**Background**

A school robotics club builds its own robot each season. This year's game is to stack plastic cones on upright poles, on an indoor field of foam tiles shared with other robots. The club needs a remotely driven competition robot that picks up cones and sets them on the poles. The best scoring spot lies between a supply of cones and a pole, so the two are on opposite sides of the robot.

**Goals**

- Pick up a cone standing on the floor and set it, base down, on poles from 343 to 851 mm high.
- Fetch the next cone while the last one is still being placed, without turning the robot round.
- Drive in any direction without turning first, and reach at least 1.2 m/s forwards.
- Stay on its wheels when it brakes with a cone above the highest pole.
- Let a student change the battery in two minutes with one hand tool.

**Constraints**

- At the start of a match the whole robot fits in a cube of 457 mm. It may unfold afterwards.
- Mass at most 12.5 kg, so that one student can lift it.
- Cones are 102 mm across the base, about 120 mm tall and weigh 72 g. Poles are 25.4 mm across.
- The supply is a 12 V battery, and one main switch cuts all power.
- The rules allow eight motors and twelve servos at most, and only bought, approved controllers.
- Other robots will bump into it at driving speed.
- One robot is built a year. Cost matters moderately: this is a middle-priced machine, and money should go where it decides matches.

## Design

## What the game asks of the machine

The hardest case is a 72 g cone held level above an 851 mm pole, by a machine that starts inside 457 mm. The cone is light, so the arms mostly carry themselves. With one robot a year, no piece can justify a mould or die.

## Two arms, back to back

| Choice | Taken | Weighed against it | Why that loses |
|---|---|---|---|
| Handling | Intake arm in front, deposit arm behind, a funnel between | One arm for both jobs | It can't fetch while it places |
| Height | Telescopic slide | One rigid arm | From an axis at 118 mm it must span over 730 mm; the cube's face diagonal is 646. A higher axis would raise the centre of mass |
| Slide's angle | Tilting | Fixed upright | The level arm then reaches a pole about 220 mm behind the guards; leaning at 60 degrees it reaches about 420 |
| Wheels | Four mecanum wheels, 96 mm | Omni wheels set at 45 degrees | They take the corners and break up the straight side pods |

The intake swings over and drops the cone tip down into the funnel. The deposit arm grips it there and turns it upright.

## Driving and fitting four motors across

The 19.2:1 motors turn at 312 rpm: π × 0.096 × 312 / 60 = 1.57 m/s unloaded. At 1.2 m/s each still gives about 0.56 N m, or 47 N for all four wheels.

Each motor is 107 mm long and the inner plates stand 154 mm apart, so two can't lie end to end. They lie side by side, alternately from left and right, 2.3 mm apart at the closest. This puts them at different distances from their wheels, hence belts of 295 and 215 mm.

## Getting a cone over 851 mm

Three ball rails of 180 mm stroke give 540 mm. Over the high pole the slide leans at 60 degrees and uses 322 mm of that. The cone's base is then at 118 + 557.3 (slide) + 23 (pivot's offset) + 212.5 (arm) − 35.8 (head) = 875 mm.

The cone stands on a 5 mm guide plate, whose underside clears the pole by about 19 mm. Its 44 mm throat leaves 9 mm on each side of the pole. The arm lowers the cone, the claw opens and the plate draws out sideways.

One cord runs in a zigzag through the stages, so one winch drives them all. A second cord pulls them back in.

## What each joint needs and has

Masses are estimates: slide with winch and funnel 1.9 kg, deposit arm with cone 0.47 kg, intake arm 0.55 kg.

| Joint | Needs | Has, rated |
|---|---|---|
| Tilt, leaning low with the stroke limited as below | at most 0.42 × 9.81 × 0.06 (winch motor) + 1.48 × 9.81 × 0.36 + 0.47 × 9.81 × 0.66 = 8.5 N m | 10 N m |
| Slide | at most 2.37 × 9.81 = 23 N, even upright | 33 N |
| Deposit pivot | 0.47 × 9.81 × 0.3 = 1.4 N m | 3 N m from two servos |
| Intake shoulder | 0.55 × 9.81 × 0.246 + 0.072 × 9.81 × 0.375 = 1.6 N m | 3 N m |
| Wrists | 0.3 × 9.81 × 0.13 = 0.4 N m | 1.5 N m |

One servo at the deposit pivot would have 1.5 N m, with almost nothing left for acceleration. Two face each other in a yoke. Their shafts run in ball bearings, so the servos' splines carry torque only.

The tilt has a worm and a 60-tooth wheel. Its lead angle of 3.6 degrees is below the friction angle of greased bronze on steel (5.7 degrees at a coefficient of 0.1), so the motor needn't hold the slide. At stall the thrust is 17.5 / 0.0376 = 465 N. A thrust bearing takes it, and the motor's shaft slides in a hexagon socket.

The shoulder's steel gears have 17 and 23 teeth of module 1.5, 12 mm wide. At 6.7 N m stall the tooth force is 6.7 / 0.01275 = 525 N, and the pinion's root stress 525 / (12 × 1.5 × 0.30) = 97 MPa. Printed nylon wouldn't bear that.

A turret under the intake aims it 45 degrees each way. A crossed roller ring takes the arm's moment, so a single servo can turn the tower directly.

## Claws

Each claw has one servo and two fingers linked by gear sectors. At 1.2 N m each finger gets 0.6 N m, and presses with 0.6 / 0.086 = 7 N. With rubber pads at a friction of 0.4 the two hold 5.6 N; the cone weighs 0.7 N.

## Materials and processes for a single robot

| Pieces | Material and process | What it asks of the shape |
|---|---|---|
| Inner plates, side panels, deck, carriage | 6061-T6 sheet, laser-cut | Flat, all cuts square to the sheet; bearing seats reamed |
| Cross members | 5052 sheet, 2 mm, laser-cut and folded | 2 mm inside radius, which 6061-T6 would risk cracking at; relief at the corners |
| Belly plate; guide plate | Polycarbonate, milled, since a laser chars it; acetal, laser-cut | Flat |
| Slide brackets, trusses, funnel, guards, battery hood | PETG, filament printing | A flat face to print on; the trusses' chords along the layers |
| Tower, turret base, pedestal, pivot housing, claw frames, fingers, tray | PA12, powder printing | Free shape; bearing seats reamed afterwards |
| Shafts and axles | Stainless 303, turned | Flats for set screws, or tapped ends |
| Shoulder gears | 42CrMo4, turned and hobbed | Room for the hob beside the teeth |
| Worm mounts, tilt hub, pivot hub, standoffs | 6061-T6, milled or turned | Simple blocks and bar |
| Finger bushes | Phosphor bronze, turned | One flange |

Bought parts include seven gearmotors, seven servos, wheels, belts, rails, the worm set, the roller ring, bearings, controllers and battery.

## Power and moving leads

The pack feeds a 20 A fuse, a panel socket and the main switch, then everything else. Two 6 V modules of 15 A feed the servos. The busier one has four, at 3 A each in stall: 12 A.

One loom follows the intake's arch. The other hangs under the slide in three short loops, each tied to its stage, so that each pays out only one stage's stroke. A further loop spans the deposit pivot.

## Building and opening it

The inner plates get their motors first, then cross members, wheels and side panels. Battery tray, belly plate and deck close the box. The slide is built as a unit, lowered over its pedestal and held by one shaft pushed through. Deposit arm, funnel, turret and intake follow, then cords and looms.

For a battery change, two screws free the hood in front. The pack then stands 11 mm proud to be gripped.

## Verdict against the brief

| Target | Verdict |
|---|---|
| Cone from the floor | To be tested: with the shoulder raised 12 degrees the fingers lie level about 56 mm up, where the cone is 71 mm across and the pads' circle is 68 |
| 851 mm pole | To be tested: as drawn the cone's base passes at about 875 mm, but the sag and play of slide and arm take from the plate's 19 mm and must be worked out |
| 343 mm pole | To be tested. With the slide in and at 30 degrees the pivot is at 318 mm, within the arm's reach |
| Fetch while placing, no turning round | To be tested, since it rests on the pick-up from the floor. The arms move independently, but the hand-over waits until the slide has tilted back |
| Any direction, 1.2 m/s | Met: 1.57 m/s unloaded, with 47 N left at 1.2 |
| Braking with a cone above the high pole | To be tested: estimated to tip at 0.45 g; the controller brakes at 0.3 g at most |
| Battery in two minutes | To be tested: two screws, both for a 2 mm hexagon key, and one plug |
| 457 mm cube | To be tested: rigid pieces estimated at 455 × 401 × 455, and the looms' loops must be tucked in |
| 12.5 kg | To be tested: estimated at 10 kg, though the pieces' volumes add up to nearer 11 |
| 12 V, one main switch | Met: the switch lies in the 12 V pack's only positive lead |
| Eight motors, twelve servos, bought controllers | Motors and servos met: seven of each. The two hubs and two servo modules are bought, but their approval isn't shown and must be checked against the rules |
| Bumps | To be tested; rounded guards cover the corners |
| Cost | Not costed; parts and machining must be priced before ordering |

Three weak spots remain:

- Only the tilt holds without power. When the switch opens, the slide can run in and the arms can drop, so hands must stay clear. A safe stop of these three is missed. Before release, the slide and both arms must be made to hold, or only sink slowly, when power fails; the mass and room for that have to be worked out.
- The worm's hold depends on friction, and may creep under vibration. This must be measured on the loaded slide; if it creeps, the tilt motor needs a brake.
- Stretched out low, the robot is estimated to tip at 0.19 g. The controller must therefore shorten the slide's stroke as it leans lower, evenly from 325 mm at 60 degrees to 120 mm at 30. At 30 degrees the deposit pivot then stands at most (321 + 120) × cos 30° − 23 = 359 mm behind the tilt's axis, where the whole stroke would put it at 723. Gripping a cone in the funnel takes 171 mm at 38 degrees, and the limit there is 175. With the slide out further than over the high pole, the robot doesn't drive. Another robot could still knock it over, so the limit has to be tested with bumps before release.

The model doesn't have two changes yet: it still lacks a hold or slow sinking for the slide and both arms when power fails, and the limit that ties the slide's stroke to its lean.

design.py (build123d, millimetres) builds the pieces and their assembly, and ends with product, the parts list, where each made piece names the folder of its shop programs. Its other words: bodies: what moves as one, the first standing still; joins: how the copies of a body hold; joints: a tree, each at 0 in the pose drawn; stops: copies that meet at the end of a range; couples: gears, screws, belts and cables; rolls: how it runs on the floor; springs: their two ends; cables: drawn only; order: each copy with the way it comes from, and how far; show: about six seconds of the product at work; along: threaded on before the wire is fixed; yearly: how many are made in a year; spec: the ratings, loads, sizes and flows of such a product; drives: what moves each axis; tools: tool points with their payload. Part 1 of 5:

FILE: design.py
"""Cone-stacking competition robot: mecanum chassis, arched intake arm, funnel, and a deposit arm on a tilting slide."""

import math
from functools import cache

from build123d import *


# ---- Standard faces
CLEAR = {3: 3.4, 4: 4.5}  # clearance holes for M3 and M4
INSERT_LENGTH = 6  # brass heat-set inserts, hole d + 1
THREAD_DEPTH, TAP_DRILL, TAP_DRILL_DEPTH = 11, 3.3, 14  # blind M4 in metal
EDGE, LEAD_IN, HEX_LEAD_IN = 0.5, 0.4, 0.8  # chamfers on shaft ends and at bores
TAPPING_PILOT = 2.3  # for 2.9 thread-forming screws
CLINCH_HOLE, CLINCH_STANDOFF_HOLE = 5.4, 4.2  # self-clinching M4 nut and M3 standoff
SHAFT, FLAT = 8, 3.5  # all shafts: diameter, and axis to flat; motors and pivot servos have six flats, 7 across
HEX_BORE, HEX_BROACH = 2 * FLAT + 0.2, 2 * FLAT + 0.1  # printed, where the load never turns round; broached in metal
SLIP, GLUE_GAP = 0.02, 0.2  # taken off a shaft that slides into a bearing or hub; added to a printed seat that is glued
SMALL_BEARING, TILT_BEARING = (14, 5, 15.6, 1, 10.2), (22, 7, 25, 1.5, 12)  # flanged bearings, bore 8: outside, width, flange, its lip, inner ring
BEARING_D, BEARING_WIDTH, BEARING_FLANGE, BEARING_LIP, BEARING_RING = SMALL_BEARING
TILT_BEARING_D, TILT_BEARING_LIP, TILT_BEARING_RING = TILT_BEARING[0], *TILT_BEARING[3:]
RING_BORE, RING_SPLIT, RING_D, RING_WIDTH = 20, 41.5, 70, 12  # crossed roller ring RU42
RING_INNER_CIRCLE, RING_OUTER_CIRCLE, RING_COUNTERBORE = 28, 57, (6.5, 3.3)
THRUST_D, THRUST_WIDTH = 16, 5  # thrust ball bearing 8 x 16 x 5
BEARING_SEAT, NYLON_PRESS = 13.99, 0.04  # N7 in metal; interference of a seat in nylon
MOTOR_D, MOTOR_PILOT, MOTOR_SQUARE, MOTOR_SHAFT = 36, 12, 16, 24  # 36 mm planetary gearmotor, four M4
MOTOR_REGISTER = MOTOR_PILOT + 0.2
MOTOR_LENGTH = {1: 92, 2: 107, 3: 116}  # by its number of gear stages
SERVO_NOSE, SERVO_TAIL, SERVO_WIDTH, SERVO_HEIGHT = 10, 30, 20, 38  # standard servo, measured from its output axis
SERVO_TAB, SERVO_TAB_TOP, SERVO_TAB_UNDER = 7, 8.5, 11
SERVO_HOLES = [(x, y) for x in (14, -34) for y in (-5, 5)]  # 48 x 10
HORN_D, HORN_CIRCLE, HORN_FACE, HORN_CENTRE = 20, 14, 7, 5  # round 25-tooth horn, four M3, and the spline's M3 in the middle
SERVO_SHAFT = 20.5  # 8 mm servo shaft, above the case
POCKET_PLAY = 0.3
HUB_SIZE, HUB_LEDGE, HUB_BOARD, HUB_STAND = (103, 143, 29.5), 16, 6, 3  # control and expansion hub
HUB_HOLES = [(x, y) for x in (-44, 44) for y in (-64, 64)]
HUB_ROW_X = 41
MODULE_SIZE, MODULE_HOLES, MODULE_ROW_X, MODULE_ROW = (35, 60), [(0, -24), (0, 24)], 11, 6  # servo power module
XT30, XT30_FLANGE, XT30_HOLES = (10.2, 5.2), (26, 9, 3), [(-9.5, 0), (9.5, 0)]  # panel socket
MAGNET_D, MAGNET_THICK, MAGNET_SEAT = 6, 3, 6.2  # glued in
SENSOR_HOLES, SWITCH_HOLES, SENSOR_EAR = [(-13, 0), (13, 0)], [(-7.5, 0), (7.5, 0)], 3.5

# ---- Chassis
HALF_LENGTH, PLATE, SKIRT_Z, DECK_Z = 200, 3, 12, 89
DECK_TOP = DECK_Z + PLATE
MID_Z = (SKIRT_Z + DECK_TOP) / 2
INNER_Y = 77  # inner plates
STANDOFF_HEX, STANDOFF_LENGTH, STUD_LENGTH = 8, 57, 16  # a steel M4 stud stands half out of its inner end
PANEL_IN = PLATE + STANDOFF_LENGTH  # across a wheel pod, from the inner plate's inner face
PANEL_OUT = PANEL_IN + PLATE
GUARD_R, GUARD_WALL, GUARD_FLANGE = 30, 3, 8
PANEL_X, INNER_X = HALF_LENGTH - GUARD_R, 196
GUARD_PANEL_X, GUARD_PLATE_X = 162, 186
BUMPER, BUMPER_AT = (12, 8), (-100, 78)  # one pale dome, on the near rear guard
END_POST_X, MID_POST_X, LOW_POST_Z, HIGH_POST_Z = 160, 37, 26, 74
POSTS = [(s * x, z) for s in (1, -1) for x, z in ((END_POST_X, LOW_POST_Z), (END_POST_X, HIGH_POST_Z), (MID_POST_X, HIGH_POST_Z))]
MEMBER_SHEET, MEMBER_BEND, MEMBER_FLANGE, MEMBER_HOLE, MEMBER_RELIEF = 2, 2, 18, 12, 2  # cross members
MEMBER_NUT_Y, MIDDLE_MEMBER_Z, GROMMET_AT, GROMMET_HOLE = 50, 52, (48, 68), 16
MEMBER_WINDOW, MEMBER_WINDOWS = (56, 16), [(x, (MIDDLE_MEMBER_Z + DECK_Z) / 2) for x in (-36, 36)]
PLATE_WINDOW, PLATE_WINDOWS, TALL_WINDOW, TALL_WINDOWS = (38, 24), [(x, 68) for x in (0, 70, -70)], (24, 54), [(135, 50), (-135, 50)]
WINDOW_R, TRIM_WALL, TRIM_LIP = 4, 0.8, 2  # edge trim where leads pass
END_X = END_POST_X + MEMBER_HOLE
BELLY = 2
MARKER, MARKER_X = 63.5, 117
NUMBER_PLATE, NUMBER_X = (187, 74), -72.5
SIGN, SIGN_PAD = 3, (50, 14, 2.5)
PANEL_HOLE_X = 68

# ---- Wheels and their drives
WHEEL_X, WHEEL_R, WHEEL_MID, WHEEL_WIDTH = 105, 48, 38, 38
ROLLERS, ROLLER_R, ROLLER_HALF, ROLLER_PIN = 10, 7.5, 19, 3
PULLEY_TEETH, BELT_PITCH, BELT_WIDTH, BELT_BACK = 24, 5, 9, 1.7  # HTD 5M
PULLEY_R = PULLEY_TEETH * BELT_PITCH / (2 * math.pi) - 0.57
PULLEY_IN, PULLEY_OUT, PULLEY_FLANGE_R = 6, 18, 21
LONG_BELT, SHORT_BELT = 295, 215
DRIVE_Z, DRIVE_SHAFT = 31, 18  # the drive motors' shafts are cut down from 24, to clear the wheels
BELT_SPAN = {belt: (belt - PULLEY_TEETH * BELT_PITCH) / 2 for belt in (LONG_BELT, SHORT_BELT)}
BELT_RISE = {belt: math.degrees(math.asin((WHEEL_R - DRIVE_Z) / span)) for belt, span in BELT_SPAN.items()}
DRIVE_X = {belt: WHEEL_X - span * math.cos(math.radians(BELT_RISE[belt])) for belt, span in BELT_SPAN.items()}
AXLES = [(WHEEL_X, WHEEL_R), (-WHEEL_X, WHEEL_R)]
DRIVES = [(DRIVE_X[LONG_BELT], DRIVE_Z), (-DRIVE_X[SHORT_BELT], DRIVE_Z)]
END_PLAY = 0.5
AXLE_START, AXLE_END = PLATE + BEARING_LIP - BEARING_WIDTH, PANEL_IN - BEARING_LIP + BEARING_WIDTH
AXLE_COLLAR = (WHEEL_MID + WHEEL_WIDTH / 2, PANEL_IN - BEARING_LIP - END_PLAY, 10)  # from, to, diameter
AXLE_FLAT = (7, 17)
TRACKER_R, TRACKER_Z, TRACKER_HOLES, TRACKER_MID = 16, 55, (5, 37), 19  # sprung tracking pods

# ---- Supply
BATTERY, BATTERY_X, BATTERY_Z = (90.5, 113.5, 23), 92.5, 24  # slim 12 V pack, 11 proud of the front member to be gripped
BATTERY_FRONT = BATTERY_X + BATTERY[0]
TRAY_WALL, TRAY_HALF, TRAY_SCREW_X, TRAY_SCREW_Y = 2.5, 69, 125, 64
DOOR, DOOR_WALL, DOOR_EAR = 27, 2.5, 6  # a hood over the pack, its lead, fuse and plug
DOOR_Z = BATTERY_Z + BATTERY[2] / 2
CONTROL_Y, EXPANSION_Y, WING_RIM = -55, 86.5, 6  # both hubs lie on wings of the deck, with their sockets upward
MODULES_AT = [(-100, 47), (92, 47)]  # for the deposit arm and for the intake
MAIN_SWITCH, FUSE_Y, SOCKET_AT = (143, 62), 12, (52, 62)
DECK_SLOT, DECK_SLOTS = (14, 46), [(0, 26, 90), (120, 46, 0)]  # cable ways: place and turn

# ---- Tilt drive
ARM_Y = -40  # both arms work in this plane
TILT_X, TILT_Z, SLIDE_ANGLE = -97, 118, 38
BRACKET, BRACKET_IN = 6, 28.5
BRACKET_OUT = BRACKET_IN + BRACKET
BRACKET_OUTLINE = [(-12, 38), (-21, 0), (-9, -19), (50, -45), (110, -5), (152, 8), (192, 22), (188, 38)]
BRACKET_TIE, TIE_ROD_D, TIE_SINK = (31, -23), 8, 2.5  # the far screw is sunk, under the worm wheel
PEDESTAL_HALF, PEDESTAL_R, PEDESTAL_FOOT = 23.5, 16, 4
PEDESTAL_HOLES = [(x, y) for x in (-46, 35) for y in (-19, 9)]
TILT_HUB, TILT_HUB_THICK = 24, 8
WORM_MODULE, WORM_PITCH_D, WORM_WHEEL_TEETH, WORM_BACKLASH = 1.25, 20, 60, 0.25  # a matched set, greased
WORM_ANGLE = math.degrees(math.asin(WORM_MODULE / WORM_PITCH_D))
WORM_LEAD = math.pi * WORM_MODULE / math.cos(math.radians(WORM_ANGLE))
WORM_WHEEL_D = WORM_LEAD * WORM_WHEEL_TEETH / math.pi
WORM_WHEEL_FACE, WORM_WHEEL_HUB, WORM_WHEEL_BOSS = 10, 16, 10
LIGHTENING_D, LIGHTENING_CIRCLE = 15, 48  # six holes in the worm wheel
WORM_Y, WORM_Z = ARM_Y + BRACKET_OUT + WORM_WHEEL_FACE / 2, TILT_Z - (WORM_WHEEL_D + WORM_PITCH_D) / 2
WORM_MID, WORM_LENGTH, WORM_HUB, WORM_HUB_LENGTH = 35, 24, 16, 9  # from the motor's face
WORM_FOOT, WORM_TOP = WORM_MID - WORM_LENGTH / 2, WORM_MID + WORM_LENGTH / 2 + WORM_HUB_LENGTH
WORM_START, WORM_SOCKET, WORM_SOCKET_DRILL = 11.5, 7.5, 9  # the motor's shaft slides in the socket, and takes no thrust
WORM_BLOCK, WORM_BLOCK_WIDTH, WORM_BLOCK_DROP, WORM_BLOCK_SCREW, WORM_BEARING = 8, 46, 17, 18, 62
WORM_BLOCK_TOP, WORM_SCREW = DECK_Z - WORM_Z, WORM_TOP - WORM_HUB_LENGTH / 2
WORM_SEAT_DEPTH, WORM_PASSAGE, WORM_WASHER, WORM_END_PLAY = 4.5, 9, 1, 0.3
THRUST_TOP = WORM_BEARING + WORM_BLOCK + THRUST_WIDTH
WORM_END = THRUST_TOP + WORM_END_PLAY  # proud of the thrust bearing, so that the end screw tightens its washer on the shaft and not through the balls
WORM_FLAT = (WORM_SCREW - 4, WORM_SCREW + 4)
TILT_SHAFT = (-BRACKET_OUT - TILT_HUB_THICK, BRACKET_OUT + WORM_WHEEL_FACE + WORM_WHEEL_BOSS)
TILT_FLATS = [(TILT_SHAFT[0], TILT_SHAFT[0] + TILT_HUB_THICK), (TILT_SHAFT[1] - WORM_WHEEL_BOSS, TILT_SHAFT[1])]
TILT_SET_SCREWS = [sum(flat) / 2 for flat in TILT_FLATS]

# ---- Slide: along the rails, above the tilt axis, across
RAIL_LENGTH, RAIL_HEIGHT, RAIL_WIDTH, RAIL_WEB, RAIL_STROKE = 300, 20, 8, 2.2, 180
RAIL_START, RAIL_UP, STAGE_OUT, SET_BACK = 53, 16, 35, 16  # each stage stands 35 out; each rail is set back on its runner, so that the stack stows short
RAIL_HOLES, RUNNER_HOLES = (26, 56, 96, 180, 240, 270), (10, 40, 224, 254, 292)
BACKING, BACKING_SCREWS = 8, [(66, 18), (124, 18), (164, 18)]  # a bar behind the first rail takes the side loads
BACKING_LUG = [(333, 6), (333, -21), (340, -28), (354, -28), (365, -21), (365, -8), (353, 6)]
SPACER, SPACER_LENGTH, SPACER_FOOT, SPACER_AT, SPACER_NOSE = 6, 40, 8, (25, 239), 48
IDLER_D, IDLER_WIDTH, IDLER_SHIFT, LEAD_PULLEY_D, GROOVE = 12, 5, 1, 26, 0.7  # the cord's middle lies 0.7 inside the rim
KEEPER_GAP, KEEPER_PIN = 0.4, (3, 12)  # a post or pin stands nearer to each rim than the cord is thick
CORD_UP = RAIL_UP - RAIL_HEIGHT / 2 - SPACER_FOOT - IDLER_WIDTH / 2  # the plane of the hoist cord's zigzag
LEAD_PULLEY = (346, CORD_UP - LEAD_PULLEY_D / 2 + GROOVE)
KEEPER = (LEAD_PULLEY[0] + (LEAD_PULLEY_D + KEEPER_PIN[0]) / 2 + KEEPER_GAP, LEAD_PULLEY[1])
TOP_BLOCK, TOP_SCREW, TOP_WASHER, TOP_LEG = (313, 353), (333, 16), (12, 3), (321, -8)
WINCH, SPOOL_D, SPOOL_FLANGE_D, SPOOL_CORE, SPOOL_GROOVE, SPOOL_FLANGE = (55, -30.5), 35, 40, 18, 8, 1.5
SPOOL_FROM, SPOOL_PIN = 9, 24
CARRIAGE, HOIST_EYE, EYE_LUG = 4, (40, CORD_UP - RAIL_UP), 10
SPRING_D, SPRING_WIRE, SPRING_LENGTH, SPRING_FREE, SPRING_HOOK = 7, 0.8, 36, 30, (-57, -37)  # hooked on the pivot housing's keel
SLIDE_SWITCH = (128, 20)
BLACK_LOOM_D, CLIP_TAB, CLIP_REACH, CLIP_AXIS = 8, 2, 10, 5.1  # P-clips and ties hold the loom on each side of its loops
FUNNEL_X, FUNNEL_Z, FUNNEL_WALL = -112, 262, 2
FUNNEL_SIDE = [(52, 0), (46, -18), (22, -76)]
FUNNEL_FIN, FUNNEL_POST, FUNNEL_BOLTS = 6, 18, [(-47, -33), (-40, -46)]
FUNNEL_BAR, FUNNEL_BAR_UP, FUNNEL_BAR_SCREWS = (92, 187), 31, (112, 178)
FUNNEL_CUP = [(42, 0), (29.9, -10), (25.6, -35.4), (21, -40)]  # a lead-in, then the cone's own taper 0.5 clear, then a seat for its tip
FUNNEL_SENSOR, FUNNEL_SENSOR_ANGLE = (48, -24), -60

# ---- Deposit arm
PIVOT, ARM_ANGLE, ARM_LENGTH = (426, 46), 75, 242
YOKE_GAP, YOKE_FACE, YOKE_HALF, YOKE_FLOOR, KEEL_SINK = 14, 30, 14, -18.5, 3  # its floor passes over the rails as the slide draws in
YOKE_SERVO = YOKE_FACE - SERVO_TAB_TOP
TUBE_D, TUBE_WALL, TUBE_START, TUBE_LENGTH = 18, 1, 18, 180
PIVOT_HUB, PIVOT_HUB_HALF, PIVOT_NOSE, PIVOT_SET_SCREWS = 16, YOKE_GAP - END_PLAY / 2, 0.5, (-7, 7)  # hexagon bar, potted in the arm's hub
SOCKET_D, HUB_SOCKET_END, WRIST_SOCKET_END = 26, 55, -70
CLAMP_EAR, CLAMP_SLIT, CLAMP_OUT = 14, 1.5, 17

# ---- Wrists and claws: out from the wrist axis, across the fingers' plane, along the wrist axis
FORK_IN, FORK_ARM, FORK_R = 26, 5, 12
WRIST_SERVO, WRIST_BACK, IDLER_BEARING_D = HORN_FACE - FORK_IN, FORK_IN - 0.5, 10
HEAD_ANGLE, INTAKE_CLAW_ANGLE = 150, 18
FINGER_X, FINGER_MODULE, FINGER_TEETH, FINGER_UNDER, FINGER = 43, 2, 15, 2, 9
FINGER_APART = FINGER_MODULE * FINGER_TEETH / 2
CLAW_SERVO = FINGER_UNDER - HORN_FACE
CLAW_DECK, CLAW_ROOF, CLAW_HALF = CLAW_SERVO - SERVO_TAB_TOP, FINGER_UNDER - 0.3, 13
GRIP_X, JAW_R, JAW_WIDTH, PAD, PAD_WIDTH, PAD_ARC = 129, 38, 8, 4, 8, 70
BUSH_D, BUSH_BORE, BUSH_FLANGE, BUSH_LIP, BUSH_LENGTH = 8, 4.2, 12, 1.5, FINGER + 0.6
CONE_SEAT, GUIDE_DROOP, GUIDE, GUIDE_ENDS, GUIDE_THROAT = (115, -61), 12, 5, (-107, 48), 44  # the 25.4 pole passes the throat with 9 to each side
GUIDE_HOLES = [(-74, 37.5), (-74, -27.5)]
CONE_BASE, CONE_RIM, CONE_FOOT, CONE_TOP, CONE_HEIGHT = 102, 13, 86, 50, 120
HORN_PLATE, FINGER_COUNTERBORE = 2, 2

# ---- Intake arm
SHOULDER_X, SHOULDER_Z, ARCH_DROOP = 120, 186, 1.5
ARCH_FOOT, LEG_ANGLE, TOP_HALF, LEG_HALF, CHORD = (187, -160), -82, 17, 20, 5
TRUSS, TRUSS_IN = 5, 19.5
TRUSS_OUT = TRUSS_IN + TRUSS
ROOT_BOLT_X, ELBOW_BOLT_X, LEG_BOLT, FOOT_BOLT, BOLT_HALF = 30, 127, -127, (-33, 15), 6
TOP_WINDOW, LEG_WINDOW, TOP_TIES, LEG_TIE = (44, 112), (-108, -42), (39.5, 116.5), -113
LOOM_D = 10
TOWER_R, TOWER_BASE, TOWER_BODY, TOWER_WALL = 50, 30, (86, 54, 60), 2.5
RING_SEAT, RING_RIM, TOWER_FLOOR, TOWER_SINK = 11, 3, 6, 2  # the turret's two tiers, with the roller ring in the gap between them
TURRET_LUG, TURRET_LUG_X = (58, 26), -10  # holds the turret servo, through the deck
TOWER_HOLES = [(x, y) for x in (-26, 26) for y in (-33, 33)]
CHEEK_IN, CHEEK, CHEEK_HALF, SLEEVE_HALF = 26.5, 6, 20, 26.2
CHEEK_OUT = CHEEK_IN + CHEEK
SHOULDER_MODULE, GEAR_TEETH, PINION_TEETH, GEAR_FACE, GEAR_BACKLASH = 1.5, 23, 17, 12, 0.1
GEAR_START, GEAR_CIRCLE, GEAR_DOWEL, GEAR_SCREW, ROOT_HUB = -16.5, 22, (4, 24), 25, 14
GEAR_END, ROOT_HALF = GEAR_START + GEAR_FACE, TOP_HALF - 2
PINION_FOOT, PINION_START, PINION_HUB = CHEEK + 2.5, CHEEK_OUT + GEAR_START, 20  # from the motor's face
PINION_SCREW = (PINION_FOOT + PINION_START) / 2
PINION_TURN = 90 + 180 / PINION_TEETH - (90 - ARCH_DROOP) * GEAR_TEETH / PINION_TEETH
SHOULDER_UP = SHOULDER_Z - DECK_TOP
PINION_UP = SHOULDER_UP - SHOULDER_MODULE * (GEAR_TEETH + PINION_TEETH) / 2
SHOULDER_RANGE, STOP_AT, STOP_PAD, STOP_PRESS, SHOULDER_SWITCH = [0, 170], (28, 12), 3, 0.5, (-31, 6, 75)
SHOULDER_SHAFT = 2 * (SLEEVE_HALF + BEARING_WIDTH) - 0.2


# ---- Places: a screw's +z points out of its hole
UP, DOWN, EAST, WEST, NORTH, SOUTH = Rot(0, 0, 0), Rot(180, 0, 0), Rot(0, 90, 0), Rot(0, -90, 0), Rot(-90, 0, 0), Rot(90, 0, 0)


def polar(radius, degrees, centre=(0, 0)):
    return centre[0] + radius * math.cos(math.radians(degrees)), centre[1] + radius * math.sin(math.radians(degrees))


def at(x, y, z, way=UP):
    return Pos(x, y, z) * way


def spots(points, z, way=UP):
    return [at(x, y, z, way) for x, y in points]


def within(frames, places):
    return [frame * place for frame in frames for place in places]


def link(point, degrees):
    """A link's frame in the arms' plane: x along the link, z along its axis."""
    x, z = polar(1, degrees)
    return Plane((point.X, ARM_Y, point.Z), (x, 0, z), (0, 1, 0)).location


MOTOR_HOLES = [(x * MOTOR_SQUARE / 2, y * MOTOR_SQUARE / 2) for x in (-1, 1) for y in (-1, 1)]
BRACKET_HOLES = [polar(MOTOR_SQUARE / math.sqrt(2), a - SLIDE_ANGLE) for a in range(45, 360, 90)]
LIGHTENING_HOLES = [polar(LIGHTENING_CIRCLE / 2, a) for a in range(0, 360, 60)]
HORN_HOLES = [polar(HORN_CIRCLE / 2, a) for a in range(0, 360, 90)]
RING_INNER_HOLES, RING_OUTER_HOLES = ([polar(d / 2, a) for a in range(30, 360, 60)] for d in (RING_INNER_CIRCLE, RING_OUTER_CIRCLE))
GEAR_DOWELS, GEAR_SCREWS = ([polar(GEAR_CIRCLE / 2, first + a) for a in (0, 180)] for first in (90, 0))
PODS = [Rot(0, 0, turn) * at(0, -INNER_Y, 0, SOUTH) for turn in (0, 180)]
WHEELS, DRIVE_MOTORS = within(PODS, spots(AXLES, 0)), within(PODS, spots(DRIVES, 0))
MEMBERS = [Rot(0, 0, turn) * Plane((-END_X, 0, 0), (0, 1, 0), (1, 0, 0)).location for turn in (180, 0)]
MIDDLE_MEMBER = Pos(MID_POST_X - END_POST_X, 0, 0) * MEMBERS[0]
MEMBER_SCREWS = [(x, s * MEMBER_NUT_Y) for x in (END_POST_X, -END_POST_X, MID_POST_X) for s in (-1, 1)]
BELLY_SCREWS, DECK_SCREWS = MEMBER_SCREWS[:4], [(END_POST_X, 0), *MEMBER_SCREWS[1:]]  # the first stands clear of the tower
TRACKERS = [*within(PODS, [at(0, 0, PANEL_IN)]), MEMBERS[1] * Pos(-sum(TRACKER_HOLES) / 2, 0, 0)]
TRACKER_SCREWS = [(x, TRACKER_Z) for x in TRACKER_HOLES]
MEMBER_MOUNT = [(x - sum(TRACKER_HOLES) / 2, TRACKER_Z) for x in TRACKER_HOLES]
HUBS = [at(0, CONTROL_Y, DECK_TOP + HUB_STAND), at(0, EXPANSION_Y, DECK_TOP + HUB_STAND) * Rot(0, 0, 90)]
MODULES = spots(MODULES_AT, DECK_TOP + HUB_STAND)
HUB_FEET = within(HUBS, spots(HUB_HOLES, 0)) + within(MODULES, spots(MODULE_HOLES, 0))
CABLE_WAYS = [at(x, y, DECK_Z) * Rot(0, 0, turn) for x, y, turn in DECK_SLOTS]
SOCKET = MEMBERS[0] * at(-SOCKET_AT[0], SOCKET_AT[1], MEMBER_SHEET, DOWN)
TRAY_SCREWS = [(TRAY_SCREW_X, s * TRAY_SCREW_Y) for s in (-1, 1)]
DOOR_SCREWS = [(s * TRAY_SCREW_Y, DOOR_Z) for s in (-1, 1)]

PEDESTAL = at(TILT_X, ARM_Y, DECK_TOP)
TILT_SWITCH = at(-29, -22, PEDESTAL_FOOT + 3.5)
WORM = Plane((TILT_X + WORM_MID, WORM_Y, WORM_Z), (0, -1, 0), (-1, 0, 0)).location
WORM_BLOCK_HOLES = [at(s * WORM_BLOCK_SCREW, WORM_BLOCK_TOP, WORM_BLOCK / 2, NORTH) for s in (-1, 1)]
WORM_BLOCKS = [WORM, WORM * Pos(0, 0, WORM_BEARING)]
SLIDE = link(Vector(TILT_X, 0, TILT_Z), 180 - SLIDE_ANGLE)
TILT_AXIS = SLIDE * Rot(0, 0, -SLIDE_ANGLE)
WINCH_MOTOR = at(*WINCH, BRACKET_OUT, DOWN)
RAIL_SIDE = BACKING - BRACKET_IN
STACK = [at(RAIL_START + k * (STAGE_OUT - SET_BACK), RAIL_UP, RAIL_SIDE + k * (RAIL_WIDTH + SPACER)) for k in range(3)]
RAILS = within([SLIDE], STACK)
RUNNERS = within(RAILS, [Pos(STAGE_OUT, 0, 0)])
SPACERS = within(RUNNERS[:2], [at(x, 0, RAIL_WIDTH) for x in SPACER_AT])
SPACER_IDLER = at(0, -RAIL_HEIGHT / 2 - SPACER_FOOT, SPACER / 2 + IDLER_SHIFT, SOUTH)
SPACER_TIE = at(SPACER_NOSE, -RAIL_HEIGHT / 2 - SPACER_FOOT, SPACER / 2, DOWN)
STACK_HOLES = [(x + SET_BACK, 0) for x in RUNNER_HOLES[:4]]
FIXED_HOLES = [(RAIL_START + x, RAIL_UP) for x in RAIL_HOLES]
CARRIER = RUNNERS[2] * Pos(0, 0, RAIL_WIDTH)
CARRIAGE_SIDE = (SLIDE.inverse() * CARRIER).position
HOIST_SIDE, RETURN_SIDE = RAIL_SIDE + IDLER_WIDTH / 2, BRACKET_OUT - SPOOL_FROM - SPOOL_FLANGE - SPOOL_GROOVE / 2  # the planes of the spool's two grooves
SPOOL_BEARING = at(*WINCH, -BRACKET_IN)
YOKE = SLIDE * Pos(*PIVOT)
KEEL_HOLES = [(CARRIAGE_SIDE.X + x - PIVOT[0], RAIL_UP - PIVOT[1]) for x in RUNNER_HOLES[3:]]
SPRING_SIDE = CARRIAGE_SIDE.Z + CARRIAGE + SPRING_D / 2 + POCKET_PLAY
YOKE_SERVOS = [at(0, 0, -YOKE_SERVO), at(0, 0, YOKE_SERVO, DOWN)]
FUNNEL = at(FUNNEL_X, ARM_Y, FUNNEL_Z)
FUNNEL_SCREWS = [(x, FUNNEL_BAR_UP) for x in FUNNEL_BAR_SCREWS]
FUNNEL_EYE = Rot(0, 0, FUNNEL_SENSOR_ANGLE) * at(FUNNEL_SENSOR[0], 0, FUNNEL_SENSOR[1], EAST) * Rot(0, 0, 90)

ARM = link(YOKE.position, ARM_ANGLE)
DEPOSIT_WRIST = ARM * Pos(ARM_LENGTH, 0, 0)
HEAD = link(DEPOSIT_WRIST.position, HEAD_ANGLE)
GUIDE_SEAT = Pos(*CONE_SEAT) * Rot(0, 0, -GUIDE_DROOP) * NORTH
CLAMP_SCREWS = [at(x, CLAMP_EAR / 2, CLAMP_OUT, NORTH) for x in (HUB_SOCKET_END - 6, WRIST_SOCKET_END + 6)]
CLAMP_INSERT = at(0, 0, -CLAMP_EAR, DOWN)
BRACKET_CLIP, TOP_CLIP = at(78, 27, -BRACKET_OUT, DOWN) * Rot(0, 0, SLIDE_ANGLE - 195), at(*TOP_LEG, -BRACKET_OUT, DOWN)
YOKE_CLIP, WRIST_CLIP = at(-48, 0, 42) * Rot(0, 0, -90), at(-38, SOCKET_D / 2, 10, NORTH)

TOWER = at(SHOULDER_X, ARM_Y, DECK_TOP)
TURRET_SERVO = at(0, 0, RING_SEAT - HORN_FACE)
SHOULDER_AXIS, SHOULDER_MOTOR = at(0, 0, SHOULDER_UP, SOUTH), at(0, CHEEK_OUT, PINION_UP, SOUTH)
PINION = TOWER * SHOULDER_MOTOR * Rot(0, 0, PINION_TURN)
# Each pad lies square to the arch's root at its end of the range, and is pressed in by it
STOP_PADS = [SHOULDER_AXIS * Rot(0, 0, angle - ARCH_DROOP) * at(STOP_AT[0], side * (ROOT_HALF + STOP_PAD - STOP_PRESS), STOP_AT[1], way)
             for angle, side, way in zip(SHOULDER_RANGE, (-1, 1), (SOUTH, NORTH))]
ARCH = TOWER * SHOULDER_AXIS * Rot(0, 0, -ARCH_DROOP)
LEG = Pos(*ARCH_FOOT) * Rot(0, 0, LEG_ANGLE)
INTAKE_WRIST = ARCH * LEG * DOWN
INTAKE_CLAW = link(INTAKE_WRIST.position, INTAKE_CLAW_ANGLE)
BOLT_PAIR, FOOT_BOLTS = [(0, -BOLT_HALF), (0, BOLT_HALF)], [(FOOT_BOLT[0], s * FOOT_BOLT[1]) for s in (-1, 1)]
CROSS_SPACERS = [Pos(ELBOW_BOLT_X, 0), LEG * Pos(LEG_BOLT, 0)]
ARCH_BOLTS = within([Pos(ROOT_BOLT_X, 0), *CROSS_SPACERS], spots(BOLT_PAIR, 0)) + within([LEG], spots(FOOT_BOLTS, 0))
TIES = [*(at(x, TOP_HALF, 0) for x in TOP_TIES), LEG * Pos(LEG_TIE, LEG_HALF)]
SHOULDER_MAGNET = at(ROOT_BOLT_X, ROOT_HALF, -SHOULDER_SWITCH[1], NORTH)

CLAWS, WRISTS = [HEAD, INTAKE_CLAW], [DEPOSIT_WRIST, INTAKE_WRIST]
WRIST_SERVO_SEAT = at(0, 0, WRIST_SERVO, DOWN)
CLAW_SERVO_SEAT = Plane((FINGER_X, CLAW_SERVO, -FINGER_APART), (0, 0, -1), (0, 1, 0)).location
DRIVE_FINGER, IDLER_FINGER = at(FINGER_X, FINGER_UNDER, -FINGER_APART, NORTH), at(FINGER_X, FINGER_UNDER + FINGER, FINGER_APART, SOUTH)
FINGER_POST = at(FINGER_X, CLAW_ROOF, FINGER_APART, NORTH)
GRIP = (GRIP_X - FINGER_X, -FINGER_APART)
CLAW_EYE = at(FINGER_X + CLAW_HALF + 6, CLAW_DECK + 6, 0, EAST)
ON_TABS, UNDER_TABS = spots(SERVO_HOLES, -SERVO_TAB_TOP), spots(SERVO_HOLES, -SERVO_TAB_UNDER, DOWN)
TAB_FOOT = Pos(0, 0, SERVO_TAB_TOP - SERVO_TAB_UNDER)


# ---- Features that many pieces share
def block(x0, x1, y0, y1, z0, z1, mode=Mode.ADD):
    with Locations((min(x0, x1), min(y0, y1), min(z0, z1))):
        Box(abs(x1 - x0), abs(y1 - y0), abs(z1 - z0), align=Align.MIN, mode=mode)


def boss(places, d, height):
    with Locations(*places):
        Cylinder(d / 2, height, align=(Align.CENTER, Align.CENTER, Align.MIN))


def bore(places, d, depth):
    with Locations(*places):
        Cylinder(d / 2, depth, align=(Align.CENTER, Align.CENTER, Align.MAX), mode=Mode.SUBTRACT)


def holes(points, d):
    with Locations(*points):
        Circle(d / 2, mode=Mode.SUBTRACT)


def window(x, y, length, width, radius=WINDOW_R):
    with Locations((x, y)):
        RectangleRounded(length, width, radius, mode=Mode.SUBTRACT)


def insert_holes(places, d):
    bore(places, d + 1, INSERT_LENGTH + 1)


def blind_threads(places):
    bore(places, 4, THREAD_DEPTH)
    bore(places, TAP_DRILL, TAP_DRILL_DEPTH)


def lead_in(places, d, size=LEAD_IN):
    with Locations(*places):
        Cone(d / 2, d / 2 + size, size, align=(Align.CENTER, Align.CENTER, Align.MAX), mode=Mode.SUBTRACT)


def bearing_seat(places, depth, d=BEARING_D):
    bore(places, d - NYLON_PRESS, depth)
    lead_in(places, d - NYLON_PRESS)


def hex_socket(top, across, depth):
    with BuildSketch(Plane.XY.offset(top)) as socket:
        RegularPolygon(across / 2, 6, major_radius=False)
    extrude(socket.sketch, -depth, mode=Mode.SUBTRACT)


def hex_bore(bottom, top, across=HEX_BROACH):
    hex_socket(top, across, top - bottom)
    lead_in([at(0, 0, bottom, DOWN)], across, HEX_LEAD_IN)


def hex_flats(start, end):
    with BuildSketch(Plane.XY.offset(start)) as flats:
        Circle(SHAFT)
        RegularPolygon(FLAT, 6, major_radius=False, mode=Mode.SUBTRACT)
    extrude(flats.sketch, end - start, mode=Mode.SUBTRACT)


def shaft_flat(start, end):
    block(-SHAFT / 2, SHAFT / 2, FLAT, SHAFT / 2 + 0.5, start, end, Mode.SUBTRACT)


def servo_pocket(places, top, bottom):
    with Locations(*places):
        block(-SERVO_TAIL - POCKET_PLAY, SERVO_NOSE + POCKET_PLAY, -SERVO_WIDTH / 2 - POCKET_PLAY, SERVO_WIDTH / 2 + POCKET_PLAY, bottom, top, Mode.SUBTRACT)


def outline(points, plane=Plane.XZ):
    with BuildSketch(plane) as shape:
        Polygon(*points, align=None)
    return shape.sketch


def rod_section(d, start, end, edge=EDGE):
    return [(0, start), (d / 2 - edge, start), (d / 2, start + edge), (d / 2, end - edge), (d / 2 - edge, end), (0, end)]


def gear_face(module, teeth, backlash, phase=0.0, helix=0.0, shift=0.0):
    """Involute teeth of 20 degrees, one of them centred on the angle phase; shift moves the cutter outward."""
    slant = math.cos(math.radians(helix))
    pitch, pressure = module * teeth / 2 / slant, math.atan(math.tan(math.radians(20)) / slant)
    base, tip, root = pitch * math.cos(pressure), pitch + module + shift / 2, pitch - 1.25 * module + shift
    start = max(base, root)

    def half(radius):
        roll = math.acos(min(base / radius, 1))
        return math.degrees(math.pi / 2 / teeth + (shift * math.tan(pressure) - backlash / 2) / pitch + math.tan(pressure) - pressure - math.tan(roll) + roll)

    edges = []
    for k in range(teeth):
        middle, step = phase + 360 * k / teeth, 360 / teeth
        for side in (-1, 1):
            edges.append(Edge.make_three_point_arc(*(polar(r, middle + side * half(r)) for r in (start, (start + tip) / 2, tip))))
            if start > root:
                edges.append(Edge.make_line(*(polar(r, middle + side * half(start)) for r in (root, start))))
        edges.append(Edge.make_three_point_arc(*(polar(tip, middle + side * half(tip)) for side in (-1, 0, 1))))
        edges.append(Edge.make_three_point_arc(*(polar(root, middle + a) for a in (half(start), step / 2, step - half(start)))))
    face = Face(Wire(edges))
    return face if face.normal_at().Z > 0 else -face


# ---- Standard parts
@cache
def make_button_screw(d, length):
    head, high, key = {3: (5.7, 1.65, 2), 4: (7.6, 2.2, 2.5)}[d]
    with BuildPart() as screw:
        with BuildSketch(Plane.XZ):
            with BuildLine():
                Polyline((0.42 * d, high), (0, high), (0, -length), (0.38 * d, -length), (d / 2, 0.12 * d - length), (d / 2, 0), (head / 2, 0), (head / 2, 0.15 * high))
                RadiusArc((head / 2, 0.15 * high), (0.42 * d, high), -d)
            make_face()
        revolve(axis=Axis.Z)
        hex_socket(high, key, 0.6 * high)
    return screw.part


@cache
def make_cap_screw(d, length):
    head, key = {3: (5.5, 2.5), 4: (7, 3)}[d]
    with BuildPart() as screw:
        revolve(outline([(0, -length), (0.38 * d, -length), (d / 2, 0.12 * d - length), (d / 2, 0), (head / 2, 0), (head / 2, 0.9 * d), (0.45 * head, d), (0, d)]), Axis.Z)
        hex_socket(d, key, 0.55 * d)
    return screw.part


@cache
def make_countersunk_screw(length):
    with BuildPart() as screw:
        revolve(outline([(0, -length), (1.2, -length), (1.5, 0.3 - length), (1.5, -1.86), (3.36, 0), (0, 0)]), Axis.Z)
        hex_socket(0, 2, 1.3)
    return screw.part


@cache
def make_set_screw(length):
    with BuildPart() as screw:
        revolve(outline([(0, -length), (1.5, -length), (2, 0.5 - length), (2, 0), (0, 0)]), Axis.Z)
        hex_socket(0, 2, 1.9)
    return screw.part


@cache
def make_tapping_screw():
    with BuildPart() as screw:
        revolve(outline([(0, -9.5), (0.3, -9.5), (1.45, -7.2), (1.45, 0), (2.75, 0), (2.75, 1.4), (1.8, 2.4), (0, 2.4)]), Axis.Z)
        block(-1.4, 1.4, -0.35, 0.35, 1.1, 2.4, Mode.SUBTRACT)
        block(-0.35, 0.35, -1.4, 1.4, 1.1, 2.4, Mode.SUBTRACT)
    return screw.part


@cache
def make_lock_nut(d):
    across, high = {3: (5.5, 4), 4: (7, 5)}[d]
    with BuildPart() as nut:
        with BuildSketch():
            RegularPolygon(across / 2, 6, major_radius=False)
        extrude(amount=0.6 * high)
        boss([UP], across - 0.3, high)
        bore([DOWN], d, high)
    return nut.part


@cache
def make_ring(outside, inside, bottom, top):
    with BuildPart() as ring:
        boss([at(0, 0, bottom)], outside, top - bottom)
        bore([at(0, 0, top)], inside, top - bottom)
    return ring.part


def make_insert(d):
    return make_ring(d + 1, d, -INSERT_LENGTH, 0)


@cache
def make_clinch_nut():
    with BuildPart() as nut:
        revolve(outline([(2, -0.9), (CLINCH_HOLE / 2, -0.9), (CLINCH_HOLE / 2, 0), (3.95, 0), (3.95, 2), (2, 2)]), Axis.Z)
    return nut.part


@cache
def make_magnet():
    with BuildPart() as magnet:
        boss([UP], MAGNET_D, MAGNET_THICK)
    return magnet.part


@cache
def make_stop_pad():
    with BuildPart() as pad:
        revolve(outline([(0, 0), (5, 0), (4.2, -STOP_PAD), (0, -STOP_PAD)]), Axis.Z)
    return pad.part


@cache
def make_bumper():
    d, high = BUMPER
    with BuildPart() as bumper:
        boss([UP], d, high)
        fillet(bumper.edges().group_by(Axis.Z)[-1], d / 2 - 1)
    return bumper.part


@cache
def make_dowel(d, length):
    with BuildPart() as dowel:
        revolve(outline(rod_section(d, 0, length, d / 10)), Axis.Z)
    return dowel.part


@cache
def make_bearing_outer(size):
    """The flange lies on z = 0."""
    d, width, flange, lip, inner = size
    with BuildPart() as ring:
        revolve(outline([(inner / 2 + 0.05, lip - width), (d / 2, lip - width), (d / 2, 0), (flange / 2, 0), (flange / 2, lip), (inner / 2 + 0.05, lip)]), Axis.Z)
    return ring.part


def make_bearing_inner(size):
    _, width, _, lip, inner = size
    return make_ring(inner, SHAFT, lip - width, lip)


@cache
def make_roller_ring(inner):
    with BuildPart() as ring:
        boss([UP], RING_SPLIT - 0.1 if inner else RING_D, RING_WIDTH)
        bore([at(0, 0, RING_WIDTH)], RING_BORE if inner else RING_SPLIT, RING_WIDTH)
        if inner:
            bore(spots(RING_INNER_HOLES, RING_WIDTH), 3, RING_WIDTH)
        else:
            bore(spots(RING_OUTER_HOLES, RING_WIDTH), CLEAR[3], RING_WIDTH)
            bore(spots(RING_OUTER_HOLES, RING_WIDTH), *RING_COUNTERBORE)
    return ring.part


# ---- Bought units
@cache
def make_gearmotor(stages):
    length = MOTOR_LENGTH[stages]
    r, can, cap = MOTOR_D / 2, 68 - length, 14 - length
    with BuildPart() as case:
        revolve(outline([(0, 2), (MOTOR_PILOT / 2, 2), (MOTOR_PILOT / 2, 0), (r - 1, 0), (r, -1), (r, can + 3), (r - 1.5, can + 3), (r - 1.5, can), (r, can),
                         (r, cap + 1), (r - 1, cap + 1), (r - 1, cap), (r, cap), (r, 2 - length), (r - 2, -length), (0, -length)]), Axis.Z)
        bore([at(0, 0, 2)], SHAFT + 0.06, 14.1)
        bore(spots(MOTOR_HOLES, 0), 4, 9)
    return case.part


@cache
def make_motor_shaft(length):
    with BuildPart() as shaft:
        revolve(outline(rod_section(SHAFT - SLIP, -12, length)), Axis.Z)
        hex_flats(4, length)
    return shaft.part


@cache
def make_servo():
    with BuildPart() as case:
        block(-SERVO_TAIL, SERVO_NOSE, -SERVO_WIDTH / 2, SERVO_WIDTH / 2, -SERVO_HEIGHT, 0)
        fillet(case.edges().filter_by(Axis.Z), 1.5)
        chamfer(case.edges().group_by(Axis.Z)[0], 0.8)
        block(-SERVO_TAIL - SERVO_TAB, SERVO_NOSE + SERVO_TAB, -8.5, 8.5, -SERVO_TAB_UNDER, -SERVO_TAB_TOP)
        block(-SERVO_TAIL + 6, SERVO_NOSE - 6, -6, 6, -SERVO_HEIGHT, 0.3 - SERVO_HEIGHT, Mode.SUBTRACT)  # label recess
        boss([UP], 13, 2)
        bore([at(0, 0, 2)], 6.06, 8.1)
        bore(ON_TABS, CLEAR[3], SERVO_TAB_UNDER - SERVO_TAB_TOP)
    return case.part


@cache
def make_servo_horn():
    with BuildPart() as horn:
        revolve(outline([(0, -6), (3, -6), (3, 2.2), (4.5, 2.2), (4.5, HORN_FACE - 3), (HORN_D / 2, HORN_FACE - 3), (HORN_D / 2, HORN_FACE), (0, HORN_FACE)]), Axis.Z)
        bore(spots(HORN_HOLES, HORN_FACE), 3, 3)
        bore([at(0, 0, HORN_FACE)], 3, HORN_CENTRE)
    return horn.part


@cache
def make_servo_shaft():
    with BuildPart() as shaft:
        revolve(outline([(0, -6), (3, -6), (3, 2.2), *rod_section(SHAFT - SLIP, 2.2, SERVO_SHAFT)[1:]]), Axis.Z)
        hex_flats(YOKE_SERVO - YOKE_GAP, SERVO_SHAFT)
    return shaft.part


def roller_places(hand):
    return [Rot(0, 0, 360 * k / ROLLERS) * Pos(0, WHEEL_R - ROLLER_R, WHEEL_MID) * Rot(0, 45 * hand, 0) for k in range(ROLLERS)]


@cache
def make_wheel_frame(hand):
    half = WHEEL_WIDTH / 2
    with BuildPart() as frame:
        boss([at(0, 0, PULLEY_OUT)], 30, WHEEL_MID + half - PULLEY_OUT)
        boss([at(0, 0, WHEEL_MID - half + 1.5), at(0, 0, WHEEL_MID + half - 1.5, DOWN)], 66, 2)
        with BuildSketch(*(Plane(place * way * Pos(0, 0, ROLLER_HALF + 0.3)) for place in roller_places(hand) for way in (UP, Rot(0, 180, 0)))):
            Circle(4)
            Rectangle(8, 15, align=(Align.CENTER, Align.MAX))
            Circle(ROLLER_PIN / 2, mode=Mode.SUBTRACT)
        extrude(amount=1.5)
        bore([at(0, 0, WHEEL_MID + half)], SHAFT, WHEEL_WIDTH + 1)
        bore(spots(MOTOR_HOLES, PULLEY_OUT, DOWN), 4, 10)
    return frame.part


@cache
def make_roller():
    end, pin = WHEEL_R - math.hypot(WHEEL_R - ROLLER_R, ROLLER_HALF / math.sqrt(2)), ROLLER_HALF + 1.8
    with BuildPart() as roller:
        with BuildSketch(Plane.XZ):
            with BuildLine():
                ThreePointArc((end, -ROLLER_HALF), (ROLLER_R, 0), (end, ROLLER_HALF))
                Polyline((end, ROLLER_HALF), (0, ROLLER_HALF), (0, -ROLLER_HALF), (end, -ROLLER_HALF))
            make_face()
        revolve(axis=Axis.Z)
        Cylinder(ROLLER_PIN / 2, 2 * pin)
    return roller.part


@cache
def make_pulley(on_wheel):
    """The wheel's pulley has its flange outside, the motor's inside."""
    with BuildPart() as pulley:
        with BuildSketch(Plane.XY.offset(PULLEY_IN)):
            Circle(PULLEY_R)
            with PolarLocations(PULLEY_R - 0.5, PULLEY_TEETH):
                Circle(1.6, mode=Mode.SUBTRACT)
        extrude(amount=PULLEY_OUT - PULLEY_IN)
        boss([at(0, 0, PULLEY_OUT - 1 if on_wheel else PULLEY_IN)], 2 * PULLEY_FLANGE_R, 1)
        if on_wheel:
            boss([at(0, 0, PULLEY_IN, DOWN)], BEARING_RING - 0.2, PULLEY_IN - PLATE - BEARING_LIP)
            bore(spots(MOTOR_HOLES, PULLEY_IN, DOWN), CLEAR[4], PULLEY_OUT - PULLEY_IN)
            bore(spots(MOTOR_HOLES, PULLEY_IN, DOWN), 8, 3)
        bore([at(0, 0, PULLEY_OUT)], SHAFT, PULLEY_OUT)
        bore([at(0, PULLEY_R, (PULLEY_IN + PULLEY_OUT) / 2, NORTH)], 4, PULLEY_R)
    return pulley.part


@cache
def make_belt(length):
    with BuildPart() as belt:
        with BuildSketch(Plane.XY.offset((PULLEY_IN + PULLEY_OUT - BELT_WIDTH) / 2)):
            with Locations((BELT_SPAN[length] / 2, 0)):
                SlotCenterToCenter(BELT_SPAN[length], 2 * (PULLEY_R + BELT_BACK))
                SlotCenterToCenter(BELT_SPAN[length], 2 * PULLEY_R, mode=Mode.SUBTRACT)
        extrude(amount=BELT_WIDTH)
    return belt.part


@cache
def make_tracking_pod():
    """Its mounting face is z = 0, and the floor y = 0."""
    with BuildPart() as pod:
        block(TRACKER_HOLES[0] - 7, TRACKER_HOLES[1] + 7, TRACKER_Z - 13, TRACKER_Z + 9, -27, 0)
        fillet(pod.edges().filter_by(Axis.Z), 4)
        with BuildSketch(Plane.XY.offset(-TRACKER_MID - 8), Plane.XY.offset(6 - TRACKER_MID)):
            SlotCenterPoint((15, (TRACKER_R + TRACKER_Z - 7) / 2), (0, TRACKER_R), 14)
        extrude(amount=2)
        boss([at(0, TRACKER_R, 8 - TRACKER_MID)], 20, 8)  # encoder
        bore([at(0, TRACKER_R, 8 - TRACKER_MID)], 4.06, 16)
        bore(spots(TRACKER_SCREWS, 0), 4, 9)
    return pod.part


@cache
def make_tracking_wheel():
    with BuildPart() as wheel:
        Cylinder(TRACKER_R, 11)
        fillet(wheel.edges().filter_by(GeomType.CIRCLE), 3)
        with PolarLocations(TRACKER_R, 8, start_angle=22.5):
            Box(10, 1.5, 11, mode=Mode.SUBTRACT)
        Cylinder(6, 11.8)
        Cylinder(2, 15.8)
    return wheel.part


@cache
def make_hub_case():
    length, width, height = HUB_SIZE
    with BuildPart() as case:
        with BuildSketch():
            RectangleRounded(length, width, 7)
        extrude(amount=HUB_LEDGE)
        with BuildSketch():
            RectangleRounded(62, width, 3)
        extrude(amount=height)
        chamfer(case.edges().group_by(Axis.Z)[-1], 2)
        block(-length / 2 + 2, length / 2 - 2, -58, 58, HUB_BOARD, HUB_LEDGE - 2, Mode.SUBTRACT)
        block(-length / 2 + 6, length / 2 - 6, -54, 54, 2, HUB_BOARD, Mode.SUBTRACT)
        block(-28, 28, -width / 2 + 3, width / 2 - 3, HUB_BOARD + 2, height - 2.5, Mode.SUBTRACT)
        with Locations((-HUB_ROW_X, 0), (HUB_ROW_X, 0)):
            block(-5.2, 5.2, -56.2, 56.2, HUB_LEDGE - 2, HUB_LEDGE, Mode.SUBTRACT)
        with GridLocations(6, 90, 7, 2):
            block(-1, 1, -12, 12, height - 2.5, height, Mode.SUBTRACT)  # vents
        bore(spots(HUB_HOLES, HUB_LEDGE), CLEAR[3], HUB_LEDGE)
    return case.part


@cache
def make_hub_board(with_processor):
    top = HUB_BOARD + 1.6
    with BuildPart() as board:
        block(-49, 49, -57.5, 57.5, HUB_BOARD, top)
        with Locations(*((-20, y) for y in (-39, -13, 13, 39))):
            block(-6, 6, -8, 8, top, top + 2.5)  # motor bridges
        boss(spots([(-4, y) for y in (-45, -30, 30, 45)], top), 10, 12)
        block(12, 26, -7, 7, top, top + 1.5)
        block(10, 22, 34, 46, top, top + 7)  # servo converter
        if with_processor:
            block(4, 26, -52, -14, top, top + 5)
    return board.part


@cache
def make_socket_row(count):
    """Keyed sockets with their plugs in."""
    top, pitch = HUB_BOARD + 1.6, 112 / count
    with BuildPart() as row:
        block(-5, 5, -56, 56, top, HUB_LEDGE)
        with GridLocations(1, pitch, 1, count):
            block(-4, 4, 1 - pitch / 2, pitch / 2 - 1, HUB_LEDGE, HUB_LEDGE + 4)
            block(-3, 2, 2 - pitch / 2, pitch / 2 - 2, HUB_LEDGE, HUB_LEDGE + 8)
    return row.part

@cache
def make_servo_module():
    with BuildPart() as module:
        with BuildSketch():
            RectangleRounded(*MODULE_SIZE, 4)
            holes(MODULE_HOLES, CLEAR[3])
        extrude(amount=HUB_LEDGE)
        with Locations((-MODULE_ROW_X, 0), (MODULE_ROW_X, 0)):
            block(-3.5, 3.5, -21, 21, HUB_LEDGE, HUB_LEDGE + MODULE_ROW)  # keyed sockets with their plugs in
        with GridLocations(1, 5, 1, 7):
            block(-5, 5, -1, 1, HUB_LEDGE - 2, HUB_LEDGE, Mode.SUBTRACT)  # vents
    return module.part


@cache
def make_battery():
    with BuildPart() as pack:
        block(0, BATTERY[0], -BATTERY[1] / 2, BATTERY[1] / 2, 0, BATTERY[2])
        fillet(pack.edges().filter_by(Axis.X), 6)
    return pack.part


@cache
def make_main_switch():
    with BuildPart() as switch:
        block(-9.5, 9.5, -6.35, 6.35, -11, 0)
        block(-3.9, 3.9, -2.4, 2.4, -17.1, -11)
        block(-10.5, 10.5, -7.5, 7.5, 0, 2)
        extrude(outline([(-9.5, -9), (9.5, -9), (10, -PLATE), (-10, -PLATE)]), 2.5, both=True)  # catches
        extrude(outline([(-8.3, 2), (8.3, 2), (8.3, 5.1), (-8.3, 3.1)]), 5, both=True)
    return switch.part


@cache
def make_fuse_holder():
    """In the pack's own red lead, and taped to its end."""
    with BuildPart() as holder:
        block(0, 11, -12, 12, 2, BATTERY[2] - 2)
        fillet(holder.edges().filter_by(Axis.Y).group_by(Axis.X)[-1], 2)
    return holder.part


@cache
def make_battery_connector(plug):
    """XT30: the socket's flange lies on z = 0 and its shroud passes the panel; the plug's nose goes into the shroud."""
    (width, height), mouth = XT30, MEMBER_SHEET + 3
    with BuildPart() as half:
        block(-width / 2, width / 2, -height / 2, height / 2, mouth, mouth + 7 if plug else -8)
        chamfer(half.edges().filter_by(Axis.Z).group_by(Axis.X)[0], 1)
        if not plug:
            with BuildSketch():
                RectangleRounded(*XT30_FLANGE[:2], 2)
                holes(XT30_HOLES, 3)
            extrude(amount=-XT30_FLANGE[2])
        block(-4, 4.2, -1.7, 1.7, 0, mouth, Mode.ADD if plug else Mode.SUBTRACT)
    return half.part


@cache
def make_camera():
    with BuildPart() as camera:
        with BuildSketch():
            with Locations((0, TRACKER_Z + 10)):
                RectangleRounded(70, 30, 9)
        extrude(amount=-22)
        boss([at(0, TRACKER_Z + 12, -22, DOWN)], 16, 3)
        bore([at(0, TRACKER_Z + 12, -25, DOWN)], 9, 1.5)
        bore(spots(MEMBER_MOUNT, 0), 4, 9)
    return camera.part


@cache
def make_sensor(looks_down):
    with BuildPart() as sensor:
        with BuildSketch():
            RectangleRounded(34, 12, 3)
            holes(SENSOR_HOLES, CLEAR[3])
        extrude(amount=SENSOR_EAR)
        block(-9, 9, -6, 6, 0, 7)
        bore([DOWN if looks_down else at(0, 0, 7)], 5, 1)
    return sensor.part


@cache
def make_home_switch():
    with BuildPart() as switch:
        with BuildSketch():
            RectangleRounded(22, 10, 2)
            holes(SWITCH_HOLES, CLEAR[3])
        extrude(amount=SENSOR_EAR)
        block(-4, 4, -5, 5, 0, 5.5)
    return switch.part


@cache
def make_rail():
    half = RAIL_HEIGHT / 2
    with BuildPart() as rail:
        with BuildSketch(Plane.YZ):
            Rectangle(RAIL_HEIGHT, RAIL_WIDTH - 0.5, align=(Align.CENTER, Align.MIN))
            with Locations((0, RAIL_WEB)):
                Rectangle(RAIL_HEIGHT - 5, RAIL_WIDTH, align=(Align.CENTER, Align.MIN), mode=Mode.SUBTRACT)
            with Locations((2.5 - half, 5.2), (half - 2.5, 5.2)):
                Circle(1.5)  # rows of balls
            with Locations((-5.5, 0), (5.5, 0)):
                Rectangle(1, 1, mode=Mode.SUBTRACT)
        extrude(amount=RAIL_LENGTH)
        block(RAIL_LENGTH - 12, RAIL_LENGTH - 6, 3.8, 5.2, RAIL_WEB, RAIL_WEB + 1.6)  # end stop
        with Locations(*((x, 0, RAIL_WEB) for x in RAIL_HOLES)):
            Cone(1.5, 3.36, 1.86, align=(Align.CENTER, Align.CENTER, Align.MAX), mode=Mode.SUBTRACT)
            Cylinder(CLEAR[3] / 2, 2 * RAIL_WEB, align=(Align.CENTER, Align.CENTER, Align.MAX), mode=Mode.SUBTRACT)
    return rail.part


@cache
def make_runner():
    half = RAIL_HEIGHT / 2
    with BuildPart() as runner:
        with BuildSketch(Plane.YZ):
            with Locations((0, RAIL_WEB + 0.4)):
                Rectangle(RAIL_HEIGHT - 5.6, RAIL_WIDTH - RAIL_WEB - 0.4, align=(Align.CENTER, Align.MIN))
            holes([(2.5 - half, 5.2), (half - 2.5, 5.2)], 3.06)
        extrude(amount=RAIL_LENGTH)
        block(RAIL_LENGTH - 12 - RAIL_STROKE, RAIL_LENGTH - 6, 3.6, 5.4, 0, RAIL_WEB + 1.8, Mode.SUBTRACT)
        bore([at(x, 0, RAIL_WIDTH) for x in RUNNER_HOLES], 3, RAIL_WIDTH)
        bore([at(x - STAGE_OUT, 0, RAIL_WIDTH) for x in RAIL_HOLES[1:]], 7, RAIL_WIDTH)
    return runner.part
